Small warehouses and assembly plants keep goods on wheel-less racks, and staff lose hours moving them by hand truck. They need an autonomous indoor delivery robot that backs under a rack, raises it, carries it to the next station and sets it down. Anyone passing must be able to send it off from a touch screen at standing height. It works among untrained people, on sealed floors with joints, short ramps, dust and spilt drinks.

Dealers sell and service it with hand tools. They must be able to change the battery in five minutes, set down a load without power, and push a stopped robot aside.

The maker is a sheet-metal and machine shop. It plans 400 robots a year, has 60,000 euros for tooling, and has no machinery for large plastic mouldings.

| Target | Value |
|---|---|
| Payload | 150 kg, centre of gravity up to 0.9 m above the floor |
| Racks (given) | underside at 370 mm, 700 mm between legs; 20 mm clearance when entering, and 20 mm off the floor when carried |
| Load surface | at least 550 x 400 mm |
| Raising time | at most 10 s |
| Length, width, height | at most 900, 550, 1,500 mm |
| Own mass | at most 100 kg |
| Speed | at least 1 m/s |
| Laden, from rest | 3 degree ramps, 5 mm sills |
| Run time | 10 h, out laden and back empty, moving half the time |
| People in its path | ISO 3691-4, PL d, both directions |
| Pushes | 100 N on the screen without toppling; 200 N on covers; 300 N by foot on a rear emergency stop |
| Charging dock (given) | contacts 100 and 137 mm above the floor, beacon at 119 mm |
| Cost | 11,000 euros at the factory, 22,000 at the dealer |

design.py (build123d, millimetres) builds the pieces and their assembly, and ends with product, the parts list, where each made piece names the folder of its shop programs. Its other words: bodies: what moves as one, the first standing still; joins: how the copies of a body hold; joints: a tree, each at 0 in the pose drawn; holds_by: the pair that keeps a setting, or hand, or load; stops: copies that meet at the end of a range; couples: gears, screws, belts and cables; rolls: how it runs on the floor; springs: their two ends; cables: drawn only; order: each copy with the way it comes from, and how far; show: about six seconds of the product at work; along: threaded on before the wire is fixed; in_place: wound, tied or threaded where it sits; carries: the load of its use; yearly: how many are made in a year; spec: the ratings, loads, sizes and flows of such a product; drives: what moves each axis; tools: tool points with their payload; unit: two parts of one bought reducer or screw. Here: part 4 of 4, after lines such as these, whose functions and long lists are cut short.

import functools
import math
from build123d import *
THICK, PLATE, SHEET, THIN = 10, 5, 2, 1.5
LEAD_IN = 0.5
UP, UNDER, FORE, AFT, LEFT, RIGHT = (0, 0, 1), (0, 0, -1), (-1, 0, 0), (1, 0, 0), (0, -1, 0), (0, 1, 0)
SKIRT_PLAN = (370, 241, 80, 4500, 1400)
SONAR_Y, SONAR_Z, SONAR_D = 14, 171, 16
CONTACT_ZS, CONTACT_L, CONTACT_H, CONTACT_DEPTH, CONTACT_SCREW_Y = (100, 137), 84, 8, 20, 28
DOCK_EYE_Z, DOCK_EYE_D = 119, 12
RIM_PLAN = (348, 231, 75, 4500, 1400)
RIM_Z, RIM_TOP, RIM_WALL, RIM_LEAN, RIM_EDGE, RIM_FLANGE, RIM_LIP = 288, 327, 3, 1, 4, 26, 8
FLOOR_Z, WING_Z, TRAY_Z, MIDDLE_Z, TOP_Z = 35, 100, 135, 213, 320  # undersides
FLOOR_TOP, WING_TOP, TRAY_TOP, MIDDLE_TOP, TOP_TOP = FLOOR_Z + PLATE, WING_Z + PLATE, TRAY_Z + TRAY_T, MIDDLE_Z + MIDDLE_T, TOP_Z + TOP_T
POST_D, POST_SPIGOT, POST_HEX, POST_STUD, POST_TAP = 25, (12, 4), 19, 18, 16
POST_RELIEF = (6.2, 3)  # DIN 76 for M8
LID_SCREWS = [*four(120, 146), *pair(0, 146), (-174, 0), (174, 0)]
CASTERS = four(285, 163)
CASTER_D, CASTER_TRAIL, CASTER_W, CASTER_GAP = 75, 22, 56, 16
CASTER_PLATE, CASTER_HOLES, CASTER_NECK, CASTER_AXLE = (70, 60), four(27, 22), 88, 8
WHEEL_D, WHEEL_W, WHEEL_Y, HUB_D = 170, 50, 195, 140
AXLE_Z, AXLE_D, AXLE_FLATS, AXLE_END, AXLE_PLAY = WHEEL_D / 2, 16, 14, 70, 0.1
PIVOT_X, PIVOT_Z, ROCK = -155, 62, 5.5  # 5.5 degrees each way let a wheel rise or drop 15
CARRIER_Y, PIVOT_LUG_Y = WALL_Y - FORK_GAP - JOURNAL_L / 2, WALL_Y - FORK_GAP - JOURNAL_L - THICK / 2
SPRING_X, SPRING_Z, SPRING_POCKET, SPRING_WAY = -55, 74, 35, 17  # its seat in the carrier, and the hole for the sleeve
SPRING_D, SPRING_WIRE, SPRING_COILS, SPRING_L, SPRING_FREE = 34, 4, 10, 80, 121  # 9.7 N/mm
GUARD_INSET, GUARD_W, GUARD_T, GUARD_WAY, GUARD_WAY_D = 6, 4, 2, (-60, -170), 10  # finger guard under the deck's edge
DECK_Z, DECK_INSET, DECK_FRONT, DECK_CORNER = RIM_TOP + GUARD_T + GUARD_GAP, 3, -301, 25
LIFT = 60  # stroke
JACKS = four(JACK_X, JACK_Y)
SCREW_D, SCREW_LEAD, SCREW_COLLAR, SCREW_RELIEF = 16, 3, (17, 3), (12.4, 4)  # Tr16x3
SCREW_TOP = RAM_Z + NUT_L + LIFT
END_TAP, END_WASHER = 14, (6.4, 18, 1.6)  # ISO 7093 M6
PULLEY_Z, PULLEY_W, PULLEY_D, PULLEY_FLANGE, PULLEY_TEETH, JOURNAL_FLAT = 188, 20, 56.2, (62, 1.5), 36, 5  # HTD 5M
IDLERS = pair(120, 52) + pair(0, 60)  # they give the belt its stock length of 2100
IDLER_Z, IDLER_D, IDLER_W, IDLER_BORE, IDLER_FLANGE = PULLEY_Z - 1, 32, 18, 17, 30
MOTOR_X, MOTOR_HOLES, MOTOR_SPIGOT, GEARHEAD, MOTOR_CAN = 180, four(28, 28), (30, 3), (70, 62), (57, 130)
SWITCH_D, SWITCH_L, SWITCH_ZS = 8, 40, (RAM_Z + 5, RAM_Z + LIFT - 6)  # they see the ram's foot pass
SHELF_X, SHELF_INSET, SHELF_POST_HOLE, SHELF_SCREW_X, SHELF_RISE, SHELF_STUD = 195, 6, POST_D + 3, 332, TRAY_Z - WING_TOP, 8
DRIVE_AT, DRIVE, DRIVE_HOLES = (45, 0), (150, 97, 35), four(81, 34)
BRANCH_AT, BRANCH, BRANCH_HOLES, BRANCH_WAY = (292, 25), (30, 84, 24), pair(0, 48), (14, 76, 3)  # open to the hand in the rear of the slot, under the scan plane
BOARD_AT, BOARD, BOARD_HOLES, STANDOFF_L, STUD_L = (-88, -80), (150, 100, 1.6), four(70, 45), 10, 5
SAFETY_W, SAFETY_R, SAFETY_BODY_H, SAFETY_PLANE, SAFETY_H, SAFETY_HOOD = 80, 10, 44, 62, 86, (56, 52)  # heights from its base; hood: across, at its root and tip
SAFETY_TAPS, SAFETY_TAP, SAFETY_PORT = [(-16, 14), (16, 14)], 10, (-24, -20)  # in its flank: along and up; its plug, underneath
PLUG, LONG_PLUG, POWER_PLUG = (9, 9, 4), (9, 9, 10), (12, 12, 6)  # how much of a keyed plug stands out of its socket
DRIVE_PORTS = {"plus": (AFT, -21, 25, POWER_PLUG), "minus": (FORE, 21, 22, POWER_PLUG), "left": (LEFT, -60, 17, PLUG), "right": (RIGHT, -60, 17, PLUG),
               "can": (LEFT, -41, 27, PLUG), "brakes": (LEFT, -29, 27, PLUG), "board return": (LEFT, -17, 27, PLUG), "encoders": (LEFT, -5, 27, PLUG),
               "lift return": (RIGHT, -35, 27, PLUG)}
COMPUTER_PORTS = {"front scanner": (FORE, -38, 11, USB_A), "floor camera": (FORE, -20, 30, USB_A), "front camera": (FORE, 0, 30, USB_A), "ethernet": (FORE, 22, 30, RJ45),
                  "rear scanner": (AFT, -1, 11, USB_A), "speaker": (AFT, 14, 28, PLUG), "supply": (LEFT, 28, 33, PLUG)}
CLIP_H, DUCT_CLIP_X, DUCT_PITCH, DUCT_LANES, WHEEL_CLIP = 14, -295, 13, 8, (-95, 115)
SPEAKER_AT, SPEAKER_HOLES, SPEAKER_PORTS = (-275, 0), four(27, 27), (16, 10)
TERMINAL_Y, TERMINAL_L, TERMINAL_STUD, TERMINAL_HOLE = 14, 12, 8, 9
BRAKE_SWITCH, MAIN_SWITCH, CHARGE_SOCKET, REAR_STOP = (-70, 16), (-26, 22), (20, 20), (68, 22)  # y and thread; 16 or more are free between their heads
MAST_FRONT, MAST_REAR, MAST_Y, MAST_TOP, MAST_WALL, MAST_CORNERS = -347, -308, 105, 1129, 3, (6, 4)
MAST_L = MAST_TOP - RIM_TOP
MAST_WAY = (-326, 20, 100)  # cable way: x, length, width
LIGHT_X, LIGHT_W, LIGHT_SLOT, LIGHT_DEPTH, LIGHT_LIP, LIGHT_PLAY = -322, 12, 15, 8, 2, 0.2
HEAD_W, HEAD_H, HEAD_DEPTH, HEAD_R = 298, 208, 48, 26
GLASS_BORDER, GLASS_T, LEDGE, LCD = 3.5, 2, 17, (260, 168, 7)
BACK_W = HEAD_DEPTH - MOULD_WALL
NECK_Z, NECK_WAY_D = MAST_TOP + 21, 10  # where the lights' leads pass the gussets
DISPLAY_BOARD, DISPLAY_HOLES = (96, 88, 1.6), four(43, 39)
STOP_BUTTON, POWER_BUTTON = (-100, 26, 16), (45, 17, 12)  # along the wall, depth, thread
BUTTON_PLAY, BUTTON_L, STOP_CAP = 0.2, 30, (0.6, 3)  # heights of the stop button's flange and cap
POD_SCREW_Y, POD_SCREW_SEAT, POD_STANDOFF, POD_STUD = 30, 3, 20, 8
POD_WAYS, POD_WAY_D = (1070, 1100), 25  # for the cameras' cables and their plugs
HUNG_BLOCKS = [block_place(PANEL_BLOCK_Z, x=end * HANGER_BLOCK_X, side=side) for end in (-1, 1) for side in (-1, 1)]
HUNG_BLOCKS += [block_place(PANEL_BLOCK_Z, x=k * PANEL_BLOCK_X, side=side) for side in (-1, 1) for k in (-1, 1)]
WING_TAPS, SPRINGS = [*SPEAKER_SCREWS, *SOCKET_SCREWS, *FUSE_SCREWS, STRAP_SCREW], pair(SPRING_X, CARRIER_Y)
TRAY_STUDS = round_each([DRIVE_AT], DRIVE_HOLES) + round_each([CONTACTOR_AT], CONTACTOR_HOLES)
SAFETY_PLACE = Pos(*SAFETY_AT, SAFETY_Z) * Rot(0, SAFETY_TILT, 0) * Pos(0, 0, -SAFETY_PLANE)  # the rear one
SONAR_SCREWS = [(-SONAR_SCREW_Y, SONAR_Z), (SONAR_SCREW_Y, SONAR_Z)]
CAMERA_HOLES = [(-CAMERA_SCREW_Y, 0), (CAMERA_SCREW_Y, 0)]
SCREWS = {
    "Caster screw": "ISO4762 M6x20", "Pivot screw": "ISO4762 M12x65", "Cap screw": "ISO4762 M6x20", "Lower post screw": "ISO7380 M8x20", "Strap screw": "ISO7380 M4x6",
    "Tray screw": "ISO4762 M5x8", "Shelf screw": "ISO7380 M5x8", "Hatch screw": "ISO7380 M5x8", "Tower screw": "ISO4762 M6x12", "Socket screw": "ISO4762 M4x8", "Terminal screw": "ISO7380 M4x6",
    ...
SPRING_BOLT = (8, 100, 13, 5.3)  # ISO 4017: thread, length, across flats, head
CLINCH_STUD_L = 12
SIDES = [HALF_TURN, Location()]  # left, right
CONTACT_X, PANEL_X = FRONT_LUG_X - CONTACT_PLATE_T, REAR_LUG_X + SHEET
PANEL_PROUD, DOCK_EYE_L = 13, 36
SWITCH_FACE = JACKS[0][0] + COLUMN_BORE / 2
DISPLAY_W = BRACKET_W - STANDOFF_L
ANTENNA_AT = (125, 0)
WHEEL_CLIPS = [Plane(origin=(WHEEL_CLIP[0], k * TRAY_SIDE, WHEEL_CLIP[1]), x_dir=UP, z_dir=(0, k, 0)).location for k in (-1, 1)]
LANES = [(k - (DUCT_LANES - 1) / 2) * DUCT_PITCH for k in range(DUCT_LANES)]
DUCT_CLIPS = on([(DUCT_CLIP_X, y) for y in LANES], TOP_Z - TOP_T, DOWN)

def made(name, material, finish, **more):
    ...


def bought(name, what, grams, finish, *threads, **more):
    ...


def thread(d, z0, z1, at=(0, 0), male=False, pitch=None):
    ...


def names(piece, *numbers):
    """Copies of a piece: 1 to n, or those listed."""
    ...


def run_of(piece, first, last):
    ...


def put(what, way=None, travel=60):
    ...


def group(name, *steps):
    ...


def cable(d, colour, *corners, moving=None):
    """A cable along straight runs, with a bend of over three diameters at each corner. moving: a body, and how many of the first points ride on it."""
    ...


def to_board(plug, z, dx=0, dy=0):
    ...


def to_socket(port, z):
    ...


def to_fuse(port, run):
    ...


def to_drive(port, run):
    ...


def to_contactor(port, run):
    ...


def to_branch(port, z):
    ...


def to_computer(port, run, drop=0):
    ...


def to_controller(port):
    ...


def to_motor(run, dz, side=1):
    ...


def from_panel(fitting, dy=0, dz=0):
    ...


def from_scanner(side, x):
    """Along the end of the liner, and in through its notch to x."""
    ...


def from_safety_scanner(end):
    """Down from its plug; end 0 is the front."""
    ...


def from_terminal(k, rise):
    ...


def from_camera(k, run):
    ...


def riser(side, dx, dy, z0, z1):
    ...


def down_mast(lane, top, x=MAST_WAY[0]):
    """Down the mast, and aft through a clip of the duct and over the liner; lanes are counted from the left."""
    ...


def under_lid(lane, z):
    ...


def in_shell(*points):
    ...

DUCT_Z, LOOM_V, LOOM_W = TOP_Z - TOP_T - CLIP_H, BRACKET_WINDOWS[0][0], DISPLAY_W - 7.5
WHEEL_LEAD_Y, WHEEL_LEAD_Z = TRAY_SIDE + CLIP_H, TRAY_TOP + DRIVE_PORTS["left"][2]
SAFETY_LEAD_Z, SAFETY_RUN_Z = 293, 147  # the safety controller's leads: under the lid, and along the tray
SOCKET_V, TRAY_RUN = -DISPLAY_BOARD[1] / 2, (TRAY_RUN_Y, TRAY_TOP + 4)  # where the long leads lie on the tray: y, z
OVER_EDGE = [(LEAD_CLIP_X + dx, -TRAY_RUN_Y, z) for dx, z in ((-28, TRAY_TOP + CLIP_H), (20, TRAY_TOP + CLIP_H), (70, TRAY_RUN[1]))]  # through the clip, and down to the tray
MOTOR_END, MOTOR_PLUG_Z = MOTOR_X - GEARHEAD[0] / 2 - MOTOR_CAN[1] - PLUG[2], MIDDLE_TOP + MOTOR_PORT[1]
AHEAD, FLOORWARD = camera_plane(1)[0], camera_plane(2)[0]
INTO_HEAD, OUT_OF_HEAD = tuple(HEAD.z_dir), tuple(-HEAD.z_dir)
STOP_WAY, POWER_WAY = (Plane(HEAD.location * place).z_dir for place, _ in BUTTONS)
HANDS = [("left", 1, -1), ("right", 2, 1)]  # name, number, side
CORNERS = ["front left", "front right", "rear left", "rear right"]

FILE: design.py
# Each cover, the way it comes on and how far, its blocks with inserts, its other blocks, and what hangs it
COVERS = [("Side skirt-1", LEFT, 80, (5, 6), (), ["Skirt bracket-1"]), ("Side skirt-2", RIGHT, 80, (7, 8), (), ["Skirt bracket-2"]),
          ("Front skirt-1", FORE, 320, (1, 2), range(9, 13), names("Skirt hanger", 1, 2)), ("Rear skirt-1", AFT, 320, (3, 4), range(13, 17), names("Skirt hanger", 3, 4))]
IDLER_PLACES = ["rear left", "rear right", "left", "right"]
STEEL, STRONG_STEEL, BLACK, WHITE, DECK_PAINT = "mild steel S235", "structural steel S355", "black paint", "#eceef2 plastic", "#262a38 paint"
HUB_MOTOR = "hub servo motor 170 mm 24 V 170 W, 12 Nm at 10 A and 36 Nm at 30 A, with tyre, Hall sensors, encoder and spring-applied brake 15 Nm 8 W"
CASTER = "twin-wheel swivel caster 75 mm 100 kg"
LEAD_SET = "lead screw Tr16x3 with collar, machined ends and bronze nut"
GEAR_MOTOR = "brushless right-angle gear motor 24 V 150 W 20:1 7 Nm with Hall encoder, hand drive, and driver with enable and limit inputs"
IDLER = "belt idler 32 x 18 on ball bearings, with a flanged axle tapped M8"
JOURNAL_TAP = thread(6, PULLEY_Z + LEAD_IN, PULLEY_Z + END_TAP)


def caster_nuts(numbers):
    """They come in from each side, between the caster's plate and its wheels."""
    return [{"put": [f"Caster nut-{k}" for k in numbers[first::2]], "path": [[0, 0, -11], [0, 16 * side, 0], [0, 0, -100]]} for first, side in enumerate((-1, 1))]


def caster(n):
    return [f"Caster plate-{n}", f"Caster fork-{n}", f"Caster wheel-{n}"]


def fourth(piece, n):
    """The n-th set of four copies."""
    return run_of(piece, 4 * n - 3, 4 * n)


product = {
    "name": "Autonomous logistics robot, 150 kg, with lifting deck",
    "yearly": 400,
    "pieces": {
        **made("Base plate", STRONG_STEEL, BLACK), **made("Lower post", STEEL, BLACK), **made("Middle plate", "aluminium 6061-T6", BLACK), **made("Top plate", STRONG_STEEL, BLACK),
        **made("Upper post", "free-cutting steel 11SMnPb30", "blackened steel", threads=[thread(8, -POST_RELIEF[1], -POST_STUD, male=True)]),
        **made("Wheel carrier", "aluminium 6061-T6", "aluminium"), **made("Axle cap", STRONG_STEEL, "zinc steel"),
        **made("Caster arm", STRONG_STEEL, BLACK), **made("Ballast plate", STEEL, BLACK), **made("Pivot lug", STRONG_STEEL, BLACK), **made("Pivot sleeve", "stainless steel 303", "steel"), **made("Stop washer", "rubber NBR", "black rubber"),
        **made("Suspension spring", "spring steel", "blackened steel"), **made("Spring sleeve", STEEL, "blackened steel"), **made("Spring cap", "aluminium 6061-T6", "aluminium"),
        **made("Jack cap", "acetal (POM)", "black plastic"), **made("Scanner plate", "aluminium 6061-T6", BLACK), **made("Skirt hanger", STEEL, BLACK), **made("Scanner bracket", STEEL, BLACK),
        **made("Battery tray", "aluminium 5052-H32", "aluminium"), **made("Battery pad", "foam", "black rubber"), **made("Battery hatch", "steel DC01", "#eceef2 paint"),
        **made("Contact plate", "acetal (POM)", "white plastic"), **made("Charging contact", "brass C360", "nickel"), **made("Switch panel", "steel DC01", BLACK),
        **made("Jack column", "aluminium 6061-T6", "aluminium"), **made("Ram", STEEL, "nickel"), **made("Ram head", STEEL, "blackened steel"),
        **{name: piece for kind in ("Pulley spacer", "Bearing spacer", "Tensioner") for name, piece in made(kind, "free-cutting steel 11SMnPb30", "blackened steel").items()},
        **made("Deck", STEEL, DECK_PAINT), **made("Long rib", STEEL, DECK_PAINT), **made("Cross rib", STEEL, DECK_PAINT), **made("Port blank", "steel DC01", DECK_PAINT),
        **made("Bay lid", "ABS", "black plastic"), **made("Lid seal", "foam", "black rubber"), **made("Control board", "FR4", "green plastic"),
        **made("Slot liner", "aluminium 5052-H32", BLACK), **made("Skirt bracket", STEEL, BLACK), **made("Skirt block", "ABS", WHITE),
        **made("Front skirt", "ABS", WHITE), **made("Rear skirt", "ABS", WHITE), **made("Side skirt", "ABS", WHITE), **made("Rim", "ABS", WHITE),
        **made("Mast collar", STEEL, "#eceef2 paint"), **made("Mast foot", STRONG_STEEL, BLACK), **made("Mast", "aluminium 6063-T6", "#eceef2 paint"),
        **made("Diffuser", "PC", "#7d8290 plastic"), **made("Camera bracket", "aluminium 5052-H32", "aluminium"), **made("Pod", "PC-ABS", WHITE),
        **made("Front window", "acrylic", "#0b0d14 plastic"), **made("Under window", "acrylic", "#0b0d14 plastic"),
        **made("Head bracket", STRONG_STEEL, "zinc steel"), **made("Head back", "PC-ABS", WHITE), **made("Head bezel", "PC-ABS", WHITE),
        **{name: {"bought": size} for name, size in SCREWS.items()},
        **{name: {"bought": SCREWS[name], "finish": "blackened steel"} for name in ("Deck screw", "Rim screw", "End screw", "Bay screw", "Scanner screw", "Skirt screw")},
        "Nut lock screw": {"bought": "ISO4026 M4x5"}, "Insert": {"bought": "INSERT M4x8"}, "Outer ring": {"bought": "BEARING 6001"}, "Inner ring": {"bought": "BEARING 6001"}, "Lift switch nut": {"bought": "ISO4035 M8x1"},
        **{name: {"bought": f"ISO10511 M{m}"} for name, m in (("Caster nut", 6), ("Foot nut", 6), ("Unit nut", 4), ("Post nut", 8))}, "Tray stud": {"bought": f"STUD M4x{CLINCH_STUD_L}"},
        "Terminal washer": {"bought": "DIN137 M4"}, "Liner nut": {"bought": "CLINCH M4"}, "Spring bolt": {"bought": f"ISO4017 M{SPRING_BOLT[0]}x{SPRING_BOLT[1]}"},
        **bought("Grease nipple", "flush grease nipple DIN 3405 D1, 6 mm, with a knurled drive-in shank", 1, "blackened steel"),
        **bought("Anti-static strap", "anti-static drag strap 20 x 2 with eyelet", 6, "#8b9198 rubber", material="rubber NBR"),
        **bought("End washer", "large washer ISO 7093 M6", 3, "blackened steel"),
        **bought("Caster plate", CASTER, 220, "zinc steel"), **bought("Caster fork", CASTER, 140, "#9aa0a6 plastic"), **bought("Caster wheel", CASTER, 220, "#8b9198 plastic"),
        **bought("Pivot bush", "wrapped PTFE-lined flanged bush 20 x 23 x 16.5", 15, "bronze"),
        **bought("Hub motor stator", HUB_MOTOR, 2500, "steel"), **bought("Hub motor rotor", HUB_MOTOR, 1300, "#303236 paint"), **bought("Tyre", HUB_MOTOR, 420, "black rubber"),
        **bought("Battery", "lithium iron phosphate battery pack 25.6 V 50 Ah, 100 A, with management board on CAN, thermistor, two diode-blocked charge inputs and blind-mate plug", 10500, "#1f5fbf plastic"),
        **bought("Battery socket", "floating blind-mate drawer connector, 2 poles 100 A, 4 poles 15 A and 3 signal poles", 140, "black plastic"),
        **bought("Servo drive", "two-channel servo drive 24 V, 2 x 15 A and 2 x 30 A peak, with a separate logic supply input, CAN, torque-off input, brake terminals, and a socket that loops the encoder and Hall signals through", 650, "#303236 paint"),
        **bought("Contactor", "DC contactor 24 V coil 100 A", 280, "black plastic"), **bought("Main fuse", "fuse holder with 80 A fuse", 80, "#c0281e plastic"),
        **bought("Branch fuses", "splash-proof four-way blade fuse holder with snap cover, and 20 A, 5 A and two 2 A fuses", 80, "black plastic"),
        **bought("Shelf standoff", "male-female standoff M5 x 30", 13, "zinc steel", thread(5, 0, -SHELF_STUD, male=True), thread(5, SHELF_RISE, SHELF_RISE - 7)),
        **bought("Terminal", "male-female standoff M4 x 12", 4, "brass", thread(4, 0, -TERMINAL_STUD, male=True), thread(4, TERMINAL_L, TERMINAL_L - 7), material="brass C360"),
        **bought("Ring lug", "crimp ring lug M4 for 2.5 mm2", 1, "tin", material="copper"),
        **bought("Cable clip", "cable tie on a self-adhesive stand-off", 1, "black plastic", material="PA6"),
        **bought("Finger guard", "pressure-sensitive contact strip 4 x 2 with 8k2 end resistor, self-adhesive", 20, WHITE, material="TPE"),
        **bought("Speaker", "loudspeaker 66 mm 8 ohm 5 W", 150, "black plastic"),
        **bought("Sonar", "ultrasonic range sensor, twin transducer, 5 V", 25, "black plastic", *[thread(3, 0, -7, (y, 0)) for y, _ in SONAR_SCREWS]),
        **bought("Dock receiver", "infrared docking receiver M12 5 V", 12, "#dfe3e8 plastic", thread(DOCK_EYE_D, -10, -DOCK_EYE_L, male=True, pitch=1)),
        **bought("Dock receiver nut", "panel nut M12x1", 2, "nickel", thread(DOCK_EYE_D, 0, 3, pitch=1)),
        **bought("Main switch", "rotary main switch 22 mm with wing knob, 48 V 100 A", 90, "black plastic", thread(MAIN_SWITCH[1], 0, -15, male=True, pitch=1)),
        **bought("Main switch nut", "panel nut M22x1", 6, "nickel", thread(MAIN_SWITCH[1], 0, 4, pitch=1)),
        **bought("Charge socket", "panel socket GX20, 2 poles 15 A", 30, "nickel", thread(CHARGE_SOCKET[1], 0, -15, male=True, pitch=1)),
        **bought("Charge socket nut", "panel nut M20x1", 5, "nickel", thread(CHARGE_SOCKET[1], 0, 4, pitch=1)),
        **bought("Brake switch", "key switch 16 mm, 2 NO and 2 NC, break before make, 24 V 3 A", 30, "nickel", thread(BRAKE_SWITCH[1], 0, -15, male=True, pitch=1)),
        **bought("Brake switch nut", "panel nut M16x1", 3, "nickel", thread(BRAKE_SWITCH[1], 0, 3, pitch=1)),
        **bought("Rear stop button", "emergency stop button 22 mm, 40 mm mushroom, turn to release, 2 NC 24 V 3 A", 45, "#c0281e plastic", thread(REAR_STOP[1], 0, -15, male=True, pitch=1)),
        **bought("Rear stop nut", "panel nut M22x1", 6, "nickel", thread(REAR_STOP[1], 0, 4, pitch=1)),
        **bought("Ram bush", "wrapped PTFE-lined bush 32 x 36 x 20", 32, "bronze"),

        **bought("Lead screw", LEAD_SET, 145, "blackened steel", JOURNAL_TAP, thread(6, SCREW_TOP, SCREW_TOP - END_TAP)), **bought("Lead nut", LEAD_SET, 52, "bronze"),
        **bought("Pulley", "timing pulley HTD 5M, 36 teeth, 12 mm D bore", 120, "aluminium"),
        **bought("Belt", "timing belt HTD 2100-5M-15", 105, "black rubber", material="rubber CR"),
        **bought("Lift motor", GEAR_MOTOR, 2300, "#303236 paint", *[thread(5, 0, 12, p) for p in MOTOR_HOLES]), **bought("Lift motor shaft", GEAR_MOTOR, 110, "steel", JOURNAL_TAP),
        **bought("Idler sleeve", IDLER, 50, "steel", thread(8, MIDDLE_Z - IDLER_Z, 0)), **bought("Idler", IDLER, 45, "aluminium"),
        **bought("Lift switch", "inductive proximity switch M8 12 V, flush, 2 mm range", 15, "nickel", thread(SWITCH_D, 0, -34, male=True, pitch=1)),
        **bought("Grommet", "open grommet for a 44 mm hole", 6, "black rubber", material="rubber EPDM"),
        **bought("Mast grommet", "open grommet for a 25 mm hole", 3, "black rubber", material="rubber EPDM"),
        **bought("Neck grommet", "open grommet for a 10 mm hole", 1, "black rubber", material="rubber EPDM"),
        **bought("Guard grommet", "open grommet for a 10 mm hole", 1, "black rubber", material="rubber EPDM"),
        **bought("Computer", "fanless navigation computer 24 V 25 W with wide-range input, inertial unit and audio output", 750, "#303236 paint"),
        **bought("Laser scanner", "2D laser scanner 25 m, USB 5 V 2 W", 170, "black plastic"),
        **bought("Safety scanner", "safety laser scanner, IEC 61496 type 3, PL d, 275 degrees, protective field 3 m, 80 ms, with OSSD pair and field-select inputs, 24 V 4 W", 600, "black plastic",
                 *[{**thread(5, 0, 0), "from": [x, -SAFETY_W / 2, z], "to": [x, SAFETY_TAP - SAFETY_W / 2, z]} for x, z in SAFETY_TAPS]),
        **bought("Safety controller", "safety controller, PL d, 24 V 3 W, 25 ms, with coded sockets for two scanners, speed and acceleration monitor for two wheels, two force-guided relay contacts 4 A and CAN", 350, "#e0b400 plastic"),
        **bought("Board standoff", "male-female standoff M3 x 10", 2, "brass", thread(3, 0, -STUD_L, male=True), thread(3, STANDOFF_L, STANDOFF_L - 7)),
        **bought("Pod standoff", "male-female standoff M4 x 20", 6, "brass", thread(4, 0, -POD_STUD, male=True), thread(4, POD_STANDOFF, POD_STANDOFF - 7)),
        **bought("Light strip", "LED strip 8 mm 12 V 4 W, self-adhesive", 18, "white plastic"),
        **bought("Depth camera", "depth camera module, USB-C 5 V 2 W", 30, "black plastic", *[thread(3, 0, 6, p) for p in CAMERA_HOLES]),
        **bought("Touch screen", "11.6 inch touch screen with cover glass and foam tape, 12 V 6 W", 620, "#0b0d14 plastic"),
        **bought("Display computer", "display computer board with Wi-Fi, 12 V 6 W", 90, "green plastic"),
        **bought("Antenna", "Wi-Fi antenna, self-adhesive", 3, "black plastic"),
        **bought("Reserve battery", "lithium iron phosphate battery 25.6 V 0.4 Ah, 8 cells in a row, self-adhesive", 150, "#1f5fbf plastic"),
        **bought("Stop button", "latching stop button 16 mm, raised cap, 2 NC 24 V 3 A", 22, "#3a2226 plastic", thread(STOP_BUTTON[2], 0, -15, male=True, pitch=1)),
        **bought("Stop button nut", "panel nut M16x1", 3, "nickel", thread(STOP_BUTTON[2], 0, 3, pitch=1)),
        **bought("Power button", "push button 12 mm, flat head, 24 V 2 A", 12, "steel", thread(POWER_BUTTON[2], 0, -15, male=True, pitch=1)),
        **bought("Power button nut", "panel nut M12x1", 2, "nickel", thread(POWER_BUTTON[2], 0, 3, pitch=1)),
    },
    "bodies": {
        "frame": ["Base plate-1"],
        **{f"{hand} carrier": [f"Wheel carrier-{n}", f"Hub motor stator-{n}", f"Axle cap-{n}", *names("Pivot bush", 2 * n - 1, 2 * n), *fourth("Cap screw", n)] for hand, n, _ in HANDS},
        **{f"{hand} wheel": [f"Hub motor rotor-{n}", f"Tyre-{n}"] for hand, n, _ in HANDS},
        **{f"{corner} fork": [f"Caster fork-{n}"] for n, corner in enumerate(CORNERS, 1)},
        **{f"{corner} caster wheel": [f"Caster wheel-{n}"] for n, corner in enumerate(CORNERS, 1)},
        "deck": ["Deck-1", *names("Long rib", 2), *names("Cross rib", 2), *names("Port blank", 3), *names("Deck screw", 16), *names("Ram", 4), *names("Ram head", 4), *names("Lead nut", 4),
                 *names("Nut lock screw", 8), *names("Jack cap", 4), *names("Grease nipple", 4)],
        **{f"{corner} screw": [f"Lead screw-{n}", f"Pulley-{n}", f"Pulley spacer-{n}", f"Bearing spacer-{n}", *names("Inner ring", n, n + 4), *names("End washer", n, n + 5), *names("End screw", n, n + 5)]
           for n, corner in enumerate(CORNERS, 1)},
        "lift motor shaft": ["Lift motor shaft-1", "Pulley-5", "Pulley spacer-5", "End washer-5", "End screw-5"],
        **{f"{place} idler": [f"Idler-{n}"] for n, place in enumerate(IDLER_PLACES, 1)},
    },
    "joins": [
        *[[piece, "Base plate-1", "weld"] for piece in names("Lower post", 4) + names("Pivot lug", 2) + names("Caster arm", 2)],  # MAG fillets, in a jig that holds the four caster seats level
        *[[f"Lower post-{n + 2}", f"Caster arm-{n}", "weld"] for _, n, _ in HANDS],
        *[[piece, "Deck-1", "weld"] for piece in names("Long rib", 2) + names("Cross rib", 2) + names("Port blank", 3)],  # MAG stitches; the deck is then pressed flat within 1 mm
        *[[f"Pivot bush-{k}", f"Wheel carrier-{n}", "press"] for _, n, _ in HANDS for k in (2 * n - 1, 2 * n)],
        # The inner rings have a transition fit, j6, and the end screw clamps them
        *[[f"{piece}-{k}", f"{seat}-{n}", "press"] for piece, seat in (("Outer ring", "Jack column"), ("Inner ring", "Lead screw")) for n in range(1, 5) for k in (n, n + 4)],
        *[[f"Ram bush-{n}", f"Jack column-{n}", "press"] for n in range(1, 5)],
        *[pressed for n in range(1, 5) for pressed in ([f"Jack cap-{n}", f"Ram-{n}", "press"], [f"Grease nipple-{n}", f"Jack cap-{n}", "press"])],
        *[[nut, f"Slot liner-{n}", "press"] for _, n, _ in HANDS for nut in fourth("Liner nut", n)],  # self-clinching
        *[[stud, "Battery tray-1", "press"] for stud in names("Tray stud", len(TRAY_STUDS))],  # self-clinching
        *[[f"Insert-{n}", f"Skirt block-{n}", "press"] for n in range(1, len(HUNG_BLOCKS) + 1)],  # knurled, and melted in
        *[[block, cover, "glue"] for cover, _, _, hung, guides, _ in COVERS for block in names("Skirt block", *hung, *guides)],
        # All that follow are stuck on with adhesive tape
        *[[strip, "Mast-1", "glue"] for strip in names("Light strip", 2)],
        ["Touch screen-1", "Head bezel-1", "glue"], ["Antenna-1", "Head back-1", "glue"], ["Front window-1", "Pod-1", "glue"], ["Under window-1", "Pod-1", "glue"],
        ["Battery pad-1", "Battery hatch-1", "glue"], ["Lid seal-1", "Bay lid-1", "glue"], ["Reserve battery-1", "Control board-1", "glue"],
        *[[f"Cable clip-{n}", seat, "glue"] for n, seat in enumerate(["Battery tray-1"] * len(WHEEL_CLIPS) + ["Mast foot-1"] * len(DUCT_CLIPS) + ["Battery tray-1"], 1)],
        *[[washer, seat, "glue"] for washer, seat in zip(names("Stop washer", 4), ["Base plate-1"] * 2 + names("Spring cap", 2))], ["Finger guard-1", "Rim-1", "glue"],
    ],
    "joints": [
        # The floor sets each carrier's angle, against its spring
        *[{"name": f"{hand} suspension", "type": "hinge", "on": "frame", "moves": f"{hand} carrier", "at": [PIVOT_X, side * CARRIER_Y, PIVOT_Z], "axis": RIGHT, "range": [-ROCK, ROCK], "holds_by": "load"}
          for hand, _, side in HANDS],
        *[{"name": f"{hand} wheel", "type": "hinge", "on": f"{hand} carrier", "moves": f"{hand} wheel", "at": [0, side * WHEEL_Y, AXLE_Z], "axis": LEFT} for hand, _, side in HANDS],
        *[{"name": f"{corner} swivel", "type": "hinge", "on": "frame", "moves": f"{corner} fork", "at": [x, y, CASTER_NECK], "axis": UP} for corner, (x, y) in zip(CORNERS, CASTERS)],
        *[{"name": f"{corner} caster wheel", "type": "hinge", "on": f"{corner} fork", "moves": f"{corner} caster wheel", "at": [x - CASTER_TRAIL, y, CASTER_D / 2], "axis": LEFT}
          for corner, (x, y) in zip(CORNERS, CASTERS)],
        {"name": "lift", "type": "slide", "on": "frame", "moves": "deck", "at": [0, 0, DECK_Z], "axis": UP, "range": [0, LIFT]},
        *[{"name": f"{corner} screw", "type": "hinge", "on": "frame", "moves": f"{corner} screw", "at": [x, y, MIDDLE_TOP], "axis": UP} for corner, (x, y) in zip(CORNERS, JACKS)],
        {"name": "lift motor", "type": "hinge", "on": "frame", "moves": "lift motor shaft", "at": [MOTOR_X, 0, MIDDLE_TOP], "axis": UP},
        *[{"name": f"{place} idler", "type": "hinge", "on": "frame", "moves": f"{place} idler", "at": [x, y, PULLEY_Z], "axis": UP} for place, (x, y) in zip(IDLER_PLACES, IDLERS)],
    ],
    "stops": [
        *[{"joint": f"{hand} suspension", "at": at, "between": [f"Wheel carrier-{n}", f"Stop washer-{k}"]} for hand, n, _ in HANDS for at, k in ((-ROCK, n + 2), (ROCK, n))],
        # The lift switches trip a few mm before these two stops, and the motor's encoder ends the move short of them.
        {"joint": "lift", "at": 0, "between": ["Ram-1", "Jack column-1"]}, {"joint": "lift", "at": LIFT, "between": ["Lead nut-1", "End washer-6"]},
    ],
    "springs": [{"copy": f"Suspension spring-{n}", "from": [f"{hand} carrier", [*at, SPRING_Z]], "to": ["frame", [*at, SPRING_Z + SPRING_L]]} for (hand, n, _), at in zip(HANDS, SPRINGS)],
    "couples": [
        # The motor turns the belt, the belt the four screws, and the screws raise the deck; the chain is listed from the deck backward
        *[{"follows": f"{corner} screw", "drive": "lift", "ratio": -360 / SCREW_LEAD, "between": [f"Lead screw-{n}", f"Lead nut-{n}"], "unit": True} for n, corner in enumerate(CORNERS, 1)],
        {"follows": "lift motor", "drive": "rear left screw", "between": ["Pulley-5", "Pulley-3"], "belt": "Belt-1"},
        # The idlers run on the belt's back, so they turn the other way; the belt itself is not crossed
        *[{"follows": f"{place} idler", "drive": "rear left screw", "between": [f"Idler-{n}", "Pulley-3"], "belt": "Belt-1", "crossed": True} for n, place in enumerate(IDLER_PLACES, 1)],
    ],
    "rolls": {"along": FORE, "wheels": [*[[f"{hand} wheel", f"Tyre-{n}"] for hand, n, _ in HANDS], *[[f"{corner} caster wheel", f"Caster wheel-{n}"] for n, corner in enumerate(CORNERS, 1)]]},
    "drives": [
        *[{"joint": f"{hand} wheel", "by": [f"Hub motor stator-{n}", f"Hub motor rotor-{n}"], "rated": 12, "peak": 36, "speed": 810, "brake": True} for hand, n, _ in HANDS],
        # 7 N m (14 peak) at 150 rpm through belt and self-locking Tr16x3 screws; run dry, at a friction of 0.24, the rated force takes 6.1 N m
        {"joint": "lift", "by": ["Lift motor-1", "Lift motor shaft-1"], "rated": 2500, "peak": 5000, "speed": 7.5},
    ],
    "tools": [{"on": "Deck-1", "at": [0, 0, DECK_Z + PLATE], "payload_kg": 150}],
    "carries": [{"on": ["Deck-1"], "newtons": 1470}],
    # Rails
    #   25.6 V, 80 A peak, in 10 mm2: battery > its socket > 80 A main fuse > 100 A main switch > 100 A contactor's input.
    #   25.6 V drive rail, 76 A peak: contactor > servo drive (2 x 30 A peak, in 10 mm2), and through a 20 A branch fuse > lift motor (8 A, 16 peak, in 2.5 mm2).
    #   25.6 V, 4 A: contactor's input > 5 A branch fuse > control board, whose load switch feeds all that follows.
    #   25.6 V, 0.7 A: contactor's input > 2 A branch fuse of its own > brake switch.
    #   With a flat pack: reserve battery on the control board, which keeps it charged > a core of the brake switch's contact cable > brake switch.
    #   It then gives the second stop channel its 12 V too. A diode in each of the brake switch's two feeds keeps the batteries apart.
    #   25.6 V, 1 A: control board > computer, whose USB gives 5 V, 2 A to both navigation scanners and both cameras.
    #   25.6 V, 0.5 A: control board > safety controller > both safety scanners.
    #   25.6 V, 0.2 A: control board > servo drive's logic supply input > encoders and Hall sensors, which so stay alive while the contactor is open.
    #   12 V, 2 A: control board > display computer and screen, light strips, lift switches.
    #   5 V, 0.2 A, and 3.3 V: control board > sonar, dock receiver, microcontroller.
    #   29.2 V, 15 A charge: contacts or charge socket > the battery's two charge inputs, whose diodes keep both dead.
    #   All returns meet at the servo drive's minus terminals, and go from there to the battery.
    #   1,150 Wh of the pack can be used: 10 hours of carrying out and returning empty, with the robot under way half of the time; 9 if every trip is laden.
    # Loads and inputs
    #   Hub motors with Hall sensors, encoders and brakes: servo drive, one hybrid cable each. Lift motor with encoder: its own driver.
    #   Servo drive, lift motor and the battery's management board (charge, current, temperature): CAN to the control board.
    #   Brakes, 2 x 0.35 A: the control board's brake output, by way of the servo drive's brake terminals. They apply whenever they have no current.
    #   Stop buttons, on the head and at the rear, in series. First contacts: feed the contactor's coil, the precharge and the brakes. Second contacts: the servo drive's
    #   torque-off input, the lift's enable and a second switch in the brakes' return. The two run at 25.6 V and 12 V, and the board reads both, so a short between them shows.
    #   Safety scanners, front and rear: each gives its OSSD pair to the safety controller, and takes its supply and the choice of field from it, in one cable.
    #   Safety controller: one relay contact at the head of each stop channel, so a person in the field drops contactor and torque and applies the brakes, with no computer in the way.
    #   It picks the field by speed and direction, from each wheel's encoder checked against its Hall sensors (looped through the servo drive), and opens on overspeed too, and from 1.3 m/s2 along or 0.9 across. Status: CAN.
    #   Brake switch, for pushing: its two NC contacts cut the contactor's coil and the torque-off line. Its NO contacts feed both stop channels, between safety controller and buttons,
    #   and bridge the microcontroller's brake switch, so either button still applies the brakes. The board reads the feed on an input of its own.
    #   Contactor: the board precharges the drive rail through 22 ohm and the 2 A fuse before it closes it, and reads the rail to find a welded contact.
    #   Finger guard: a comparator on the board opens the lift driver's lowering limit by wire when the strip is pressed or broken; the board then raises the deck.
    #   Without power, a 6 mm hexagon key or bit in the lift motor's hand drive, from the rear through the slot, raises or lowers the laden deck.
    #   Power button: control board, which latches its load switch on, and lets go once both computers have shut down.
    #   Lift switches, sonar, dock receiver: control board. Speaker: computer. Screen, antenna: display computer, on Ethernet to the computer.
    "cables": [
        cable(7, "red", *to_socket("plus", 167)[::-1], *to_fuse("in", 24)),  # battery to main fuse
        cable(7, "red", *to_fuse("out", 12)[::-1], *OVER_EDGE, (255, -TRAY_RUN[0], TRAY_RUN[1]), *from_panel(MAIN_SWITCH, -5)[::-1]),  # main fuse to main switch
        cable(7, "red", from_panel(MAIN_SWITCH, 5)[0], to_contactor("in", 0)[1]),  # main switch to contactor
        cable(7, "red", to_contactor("out", 0)[1], to_drive("plus", 0)[1]),  # contactor to servo drive
        cable(7, "black", *to_socket("minus", TRAY_TOP + DRIVE_PORTS["minus"][2])[::-1], to_drive("minus", 0)[1]),  # battery to servo drive
        cable(4, "red", *to_contactor("board", 19)[::-1], *to_branch("battery in", 172)),  # contactor's input to the branch fuses
        cable(4, "red", *to_contactor("rail", 43)[::-1], *to_branch("rail in", 172)),  # and its output
        cable(3, "red", *to_branch("board", 186)[::-1], (215, 76, 180), *riser(1, 4, -12, 180, 286), *to_board("supply", 286, dy=-2)),  # control board's supply
        cable(3, "black", *to_drive("board return", 66)[::-1], riser(0, 13, -6, 0, 250)[1], *to_board("supply", 250, dy=2)),  # and its return
        cable(3, "red", *to_branch("precharge", 186)[::-1], (215, 88, 180), *riser(1, 5, -1, 180, 292), *to_board("rail", 292)),  # precharge
        cable(3, "grey", *to_contactor("coil", 66)[::-1], *riser(0, 12, 6, 174, 262), *to_board("coil", 262)),  # contactor's coil
        cable(3, "grey", *to_drive("brakes", 52)[::-1], riser(0, 1, 7.5, 0, 256)[1], *to_board("brakes", 256)),  # brakes
        cable(4.5, "green", *to_drive("can", 50)[::-1], riser(0, -11, 9.5, 0, 250)[1], *to_board("drive", 250)),  # logic supply, CAN and torque-off to the servo drive
        cable(3, "green", *to_socket("can", 177)[::-1], (-150, -92, 177), *riser(0, -6, 3, 177, 268), *to_board("battery", 268)),  # CAN to the battery
        cable(3.5, "green", *to_motor(45, 0, -1)[::-1], *to_board("lift", MOTOR_PLUG_Z)),  # CAN, enable and lowering limit to the lift motor
        cable(4, "red", *to_branch("lift", 186)[::-1], (215, 104, 180), *riser(1, 4, 10, 180, 274), (MOTOR_END - 16, 50, 274), *to_motor(16, 2)),  # lift motor's supply
        cable(4, "black", *to_drive("lift return", 50)[::-1], riser(1, -5, -9.5, 0, MOTOR_PLUG_Z - 2)[1], *to_motor(24, -2)),  # and its return
        *[cable(6, "black", (0, side * (WHEEL_Y - AXLE_END), AXLE_Z), *[(x, side * WHEEL_LEAD_Y, z) for x, z in ((0, AXLE_Z), (WHEEL_CLIP[0], AXLE_Z), (WHEEL_CLIP[0], WHEEL_LEAD_Z))],
                *to_drive(hand, WHEEL_LEAD_Y - DRIVE[1] / 2 - PLUG[2]), moving=(f"{hand} carrier", 3)) for hand, _, side in HANDS],  # hub motors, with a loop for the suspension
        cable(3.5, "red", *from_terminal(1, 12), *to_socket("dock plus", 163)),
        cable(3.5, "black", *from_terminal(0, 12), (-314, TERMINAL_Y, 126), (-292, TERMINAL_Y, 150), *to_socket("dock minus", 150)),  # charging contacts
        cable(5, "grey", *from_panel(CHARGE_SOCKET), (255, *TRAY_RUN), (-140, *TRAY_RUN), *to_socket("charger", 154)),  # charge socket
        cable(3, "red", *to_branch("release", 170)[::-1], (BRANCH_AT[0], BRAKE_SWITCH[0] + 3, 166), from_panel(BRAKE_SWITCH, 3, 4)[0]),  # brake switch's feed
        cable(4.5, "grey", *from_panel(BRAKE_SWITCH, -3, -3), (262, -122, 157), (200, -115, 181), *riser(0, 5, -1, 181, 275), *to_board("release", 275)),  # and its contacts
        cable(3.5, "yellow", *from_panel(REAR_STOP), (235, 112, 170), *riser(1, 13, 5, 170, 297), *to_board("rear stop", 297)),  # rear stop button, both contacts
        cable(3, "grey", (CONTACT_X, 0, SONAR_Z), (-300, 0, SONAR_Z), (-170, -104, 183), *riser(0, -8, -6, 183, 256), *to_board("front", 256, dx=3)),  # sonar
        cable(4, "grey", (CONTACT_X - CONTACT_DEPTH + DOCK_EYE_L, 0, DOCK_EYE_Z), (-316, 0, DOCK_EYE_Z), (-300, -28, 176), (-170, -122, 176), *riser(0, 0, -15, 176, 264),
              *to_board("front", 264, dx=-3)),  # dock receiver
        cable(3, "grey", (SPEAKER_AT[0], 0, WING_TOP + 26), (SPEAKER_AT[0], 0, 168), (-170, 112, 180), *riser(1, -6, 6, 180, 247), *to_computer("speaker", 10)),  # speaker
        cable(4, "grey", to_computer("supply", 0)[1], *to_board("computer", MIDDLE_TOP + COMPUTER_PORTS["supply"][2])),  # computer's supply and serial link
        cable(3, "grey", *[(x, JACKS[0][1], SWITCH_ZS[0]) for x in (SWITCH_FACE + SWITCH_L, -128)], *to_board("low", SWITCH_ZS[0])),
        cable(3, "grey", *[(x, JACKS[0][1], SWITCH_ZS[1]) for x in (SWITCH_FACE + SWITCH_L, -113)], (-113, JACKS[0][1], 270), *to_board("high", 270)),  # lift switches
        cable(4, "black", *from_scanner(-1, 205), *to_computer("front scanner", 32)),
        cable(4, "black", *from_scanner(1, 160), *to_computer("rear scanner", 60)),  # scanners
        cable(5, "yellow", *from_safety_scanner(0), (-170, 80, SAFETY_RUN_Z), (-10, 80, SAFETY_RUN_Z), *riser(1, 13, -7.5, SAFETY_RUN_Z, SAFETY_LEAD_Z), *to_controller("front")),
        cable(5, "yellow", *from_safety_scanner(1), (185, -80, SAFETY_RUN_Z), (70, -80, SAFETY_RUN_Z), *riser(0, 7, 14, SAFETY_RUN_Z, SAFETY_LEAD_Z), *to_controller("rear")),  # safety scanners
        cable(5, "yellow", *to_drive("encoders", 70)[::-1], *riser(0, 8, -13, 198, SAFETY_LEAD_Z), *to_controller("encoders")),  # both wheels' encoders and Hall sensors
        cable(5, "yellow", *to_controller("board")[::-1], *to_board("safety", SAFETY_LEAD_Z)),  # safety controller's supply, both contacts and CAN
        cable(3.5, "yellow", *in_shell(*[(u, v, STOP_BUTTON[1]) for u, v in ((STOP_BUTTON[0], HEAD_H / 2 - BUTTON_L), (STOP_BUTTON[0], LOOM_V), (LANES[1], LOOM_V))]),
              *down_mast(1, NECK_Z), under_lid(1, 276), *to_board("stop", 276)),  # stop button, both contacts
        cable(2.5, "grey", *in_shell((HEAD_W / 2 - BUTTON_L, *POWER_BUTTON[:2]), (100, *POWER_BUTTON[:2]), (100, LOOM_V, 14), (LANES[2], LOOM_V, 14)),
              *down_mast(2, NECK_Z), under_lid(2, 283), *to_board("power", 283)),  # power button
        cable(4, "grey", *in_shell((LANES[3], SOCKET_V, LOOM_W), (LANES[3], LOOM_V, LOOM_W)), *down_mast(3, NECK_Z), under_lid(3, 290), *to_board("head", 290)),  # display computer's supply
        cable(3, "black", *from_camera(2, 21), *down_mast(4, POD_WAYS[0] + 8, MAST_WAY[0] + 6), *to_computer("floor camera", 21, 28)),
        cable(3, "black", *from_camera(1, 34), *down_mast(5, POD_WAYS[1] - 7), *to_computer("front camera", 21, 32)),  # cameras
        cable(4.5, "blue", *in_shell((LANES[6] - 6, SOCKET_V, LOOM_W), (LANES[6] - 6, LOOM_V, LOOM_W)), *down_mast(6, NECK_Z), *to_computer("ethernet", 26, 36)),  # Ethernet
        *[cable(2.5, "white", (LIGHT_X, side * (MAST_Y - LIGHT_DEPTH + 2), MAST_TOP - 5), (LIGHT_X, side * (MAST_Y - LIGHT_DEPTH + 2), NECK_Z), *down_mast(lane, NECK_Z, LIGHT_X),
                *bend, *to_board("lights", z, dy=1.5 * side)) for side, lane, bend, z in ((-1, 0, [], 280), (1, -1, [(-214, LANES[-1], 307)], 295))],  # light strips
        cable(2, "white", (GUARD_WAY[0], GUARD_INSET + GUARD_W + 0.5 - RIM_PLAN[1], RIM_TOP + 1.1), (*GUARD_WAY, RIM_TOP + 1.1), (*GUARD_WAY, 226), (GUARD_WAY[0], -148, 226),
              (GUARD_WAY[0], -148, 252), *to_board("guard", 252)),  # finger guard, with a drip loop
        cable(1, "white", *in_shell((-30, 60, GLASS_T + LCD[2]), (-30, 60, 18), (-30, 25, 18), (-30, 25, DISPLAY_W - DISPLAY_BOARD[2]))),  # screen's flat cable
        cable(1.2, "black", *in_shell((*ANTENNA_AT, BACK_W - 1), (*ANTENNA_AT, 20), (40, 0, 20), (40, 0, DISPLAY_W - DISPLAY_BOARD[2]))),  # antenna
    ],
    "order": [
        put("Base plate-1"), put(names("Caster arm", 2), AFT), put(names("Lower post", 4) + names("Pivot lug", 2), UP), put(names("Stop washer", 2), UP),
        *[put(caster(n), UNDER) for n in range(1, 5)], put(names("Caster screw", 16), UP), *caster_nuts(range(1, 17)),
        *[step for hand, n, side in HANDS for step in (
            group(f"{hand} drive", put(f"Wheel carrier-{n}"), put(f"Pivot bush-{2 * n - 1}", LEFT), put(f"Pivot bush-{2 * n}", RIGHT),
                  put([f"Hub motor stator-{n}", f"Hub motor rotor-{n}", f"Tyre-{n}"], UP, 150), put(f"Axle cap-{n}", UP), put(fourth("Cap screw", n), UP)),
            put(f"@{hand} drive", UP, 230), put(f"Pivot sleeve-{n}", (0, side, 0), 130), put(f"Pivot screw-{n}", (0, side, 0), 130),
            put(f"Spring sleeve-{n}", UP), put(f"Spring bolt-{n}", UNDER, 110), put(f"Suspension spring-{n}", UP, 100),
            group(f"{hand} spring cap", put(f"Spring cap-{n}"), put(f"Stop washer-{n + 2}", UNDER)), put(f"@{hand} spring cap", UP, 100))],
        put(names("Shelf standoff", 2), UP), put("Anti-static strap-1", UNDER), put("Strap screw-1", UNDER, 110),
        put("Ballast plate-1", UNDER), put(names("Ballast screw", 4), UNDER),
        group("tray", put("Battery tray-1"), put(names("Tray stud", len(TRAY_STUDS)), UNDER, 110), put(["Servo drive-1", "Contactor-1"], UP), put(names("Unit nut", len(TRAY_STUDS)), UP),
              put("Cable clip-1", LEFT), put("Cable clip-2", RIGHT), put(f"Cable clip-{3 + DUCT_LANES}", UP)),
        put("@tray", UP, 180), put(names("Tray screw", 4) + names("Shelf screw", 2), UP, 180), put(["Speaker-1", "Battery socket-1", "Main fuse-1"], UP, 120),
        put(names("Speaker screw", 4) + names("Socket screw", 2) + names("Fuse screw", 2), UP, 120),
        group("dock", put("Contact plate-1"), put([*names("Charging contact", 2), "Sonar-1", "Dock receiver-1"], FORE),
              put([*names("Contact screw", 4), *names("Terminal", 2), *names("Sonar screw", 2), "Dock receiver nut-1"], AFT),
              put(names("Ring lug", 2), AFT), put(names("Terminal washer", 2), AFT), put(names("Terminal screw", 2), AFT)),
        put("@dock", FORE), put(names("Contact plate screw", 4), FORE),
        group("switches", put("Switch panel-1"), put(["Main switch-1", "Charge socket-1", "Brake switch-1", "Rear stop button-1"], AFT),
              put(["Main switch nut-1", "Charge socket nut-1", "Brake switch nut-1", "Rear stop nut-1"], FORE)),
        put("@switches", AFT), put(names("Panel screw", 4), AFT),
        group("lift", put("Middle plate-1"),
              *[step for n in range(1, 5) for step in (
                  group(f"jack {n}", put(f"Jack column-{n}"), put([f"Outer ring-{n + 4}", f"Inner ring-{n + 4}"], UP, 120), put(f"Bearing spacer-{n}", UNDER),
                        put([f"Outer ring-{n}", f"Inner ring-{n}"], UNDER), put(f"Ram bush-{n}", UP), put(f"Lead screw-{n}", UP, 150)),
                  put(f"@jack {n}", UP, 150))],
              put(names("Column foot screw", 16), UNDER), put(["Lift motor-1", "Lift motor shaft-1"], UP, 150), put(names("Motor screw", 4), UNDER),
              put(names("Pulley spacer", 5), UNDER), put(names("Pulley", 5), UNDER), put(names("End washer", 5), UNDER), put(names("End screw", 5), UNDER),
              put(names("Tensioner", 2), UP), *[put([f"Idler sleeve-{n}", f"Idler-{n}"], UNDER) for n in range(1, 5)], put(names("Idler screw", 4), UP, 120),
              {"put": ["Belt-1"], "in_place": "wound"},  # an endless belt, laid slack over the flanges; the two tensioners then take up 20 mm of it
              put(names("Lift switch", 2), AFT), put(names("Lift switch nut", 2), AFT),
              put([*names("Upper post", 3, 4), *names("Grommet", 2)], UP, 120), put(names("Post nut", 2), UNDER)),
        put("@lift", UP, 80), put(names("Tower screw", 4) + names("Lower post screw", 2) + names("Upper post", 2), UP, 130),
        put(names("Board standoff", 4), UP, 120), put("Control board-1", UP, 120), put(names("Board screw", 4), UP, 120), put("Reserve battery-1", UP, 120),
        put(names("Scanner plate", 2), UP, 120), put(["Computer-1", *names("Laser scanner", 2), "Branch fuses-1", "Safety controller-1"], UP, 120),
        *[step for end, n, side in (("front", 1, 1), ("rear", 2, -1)) for step in (
            group(f"{end} safety scanner", put(f"Safety scanner-{n}"), put(f"Scanner bracket-{n}", (0, side, 0)), put(names("Scanner bracket screw", 2 * n - 1, 2 * n), (0, side, 0))),
            put(f"@{end} safety scanner", tuple(Plane(SIDES[n - 1] * SAFETY_PLACE).z_dir), 170))],
        put(names("Bay screw", 14) + names("Scanner screw", 4), UP, 120),

        *[step for hand, n, side in HANDS for step in (group(f"{hand} liner", put(f"Slot liner-{n}"), put(fourth("Liner nut", n), (0, -side, 0))), put(f"@{hand} liner", UP, 120))],
        put(names("Sheet screw", 8), UP, 120),
        group("top", put("Top plate-1"), put("Mast foot-1", UNDER), put([*names("Foot screw", 4), "Guard grommet-1"], UP), put([*names("Foot nut", 4), *run_of("Cable clip", 3, 2 + DUCT_LANES)], UNDER),
              put("Rim-1", UP), put("Mast collar-1", UP), put(names("Rim screw", 10), UP), put("Finger guard-1", UP), put("Mast-1", UP), put(names("Mast screw", 4), UNDER)),
        put("@top", UP), put([*names("Column head screw", 16), *names("Post screw", 4)], UP),
        # Each ram is screwed down its lead screw until it meets its stop, which levels all four; its head stays loose until the deck's screws clamp it
        *[step for n in range(1, 5) for step in (
            group(f"ram {n}", put(f"Ram-{n}"), put(f"Ram head-{n}", UNDER, 100), put(f"Lead nut-{n}", UNDER), put(f"Nut lock screw-{2 * n - 1}", FORE), put(f"Nut lock screw-{2 * n}", AFT)),
            put(f"@ram {n}", UP, 110))],
        put(run_of("End washer", 6, 9), UP), put(run_of("End screw", 6, 9), UP), put(names("Jack cap", 4), UP), put(names("Grease nipple", 4), UP),
        group("lid", put("Bay lid-1"), put("Lid seal-1", UNDER)), put("@lid", UP), put(names("Lid screw", len(LID_SCREWS)), UP),
        group("deck", put("Deck-1"), put(names("Port blank", 3), UNDER), put(names("Long rib", 2), UNDER), put(names("Cross rib", 2), UNDER)), put("@deck", UP, 110), put(names("Deck screw", 16), UP),
        put("Light strip-1", LEFT), put("Light strip-2", RIGHT), put(names("Diffuser", 2), UP, MAST_L + 10), put([*names("Pod standoff", 2), *names("Mast grommet", 2)], FORE),
        group("cameras", put("Camera bracket-1"), put("Depth camera-1", tuple(AHEAD.z_dir)), put(names("Camera screw", 2), tuple(-AHEAD.z_dir)),
              put("Depth camera-2", tuple(FLOORWARD.z_dir)), put(names("Camera screw", 3, 4), tuple(-FLOORWARD.z_dir))),
        put("@cameras", FORE), put("Pod-1", FORE), put(names("Pod screw", 2), FORE), put("Front window-1", FORE), put("Under window-1", FORE),
        group("bracket", put("Head bracket-1"), put("Neck grommet-1", LEFT), put("Neck grommet-2", RIGHT)),
        group("neck", put("Head back-1"), put("Antenna-1", OUT_OF_HEAD), put("@bracket", OUT_OF_HEAD, 80), put(names("Neck screw", 4), OUT_OF_HEAD),
              put(run_of("Board standoff", 5, 8), OUT_OF_HEAD), put("Display computer-1", OUT_OF_HEAD), put(run_of("Board screw", 5, 8), OUT_OF_HEAD)),
        put("@neck", UP), put(names("Head screw", 4), UP, 220),
        group("face", put("Head bezel-1"), put("Stop button-1", STOP_WAY), put("Stop button nut-1", -STOP_WAY, 40), put("Power button-1", POWER_WAY),
              put("Power button nut-1", -POWER_WAY, 40), put("Touch screen-1", OUT_OF_HEAD)),
        put("@face", OUT_OF_HEAD, 80), put([*names("Shell screw", 4), *names("Crown screw", 2)], INTO_HEAD),
        *[step for cover, way, travel, hung, guides, hangers in COVERS for step in (
            group(cover.lower(), put(cover), put(names("Skirt block", *hung, *guides), UNDER, 130), put(names("Insert", *hung), UNDER, 130), put(hangers, UNDER, 180),
                  put(names("Panel block screw", *hung), UNDER, 130)),
            put("@" + cover.lower(), way, travel))],
        *[put(fourth("Skirt screw", n), (0, side, 0), 80) for _, n, side in HANDS],
        put("Battery-1", AFT, 620), group("hatch", put("Battery hatch-1"), put("Battery pad-1", FORE)), put("@hatch", AFT, 150), put(names("Hatch screw", 4), AFT),
    ],
    "show": [
        {"light": True, "seconds": 0.3},
        {"move": {"roll": -400}, "seconds": 1.3},
        {"move": {"lift": LIFT}, "seconds": 1.5},
        {"move": {"roll": -350, **{f"{corner} swivel": 180 for corner in CORNERS}}, "seconds": 0.6},
        {"move": {"roll": 400}, "seconds": 1.6},
        {"move": {"lift": 0}, "seconds": 1.2},
    ],
    "spec": {"grams": 98000, "size": [None, 2 * SKIRT_PLAN[1], 1335], "volts": 25.6, "run_hours": 10},
}
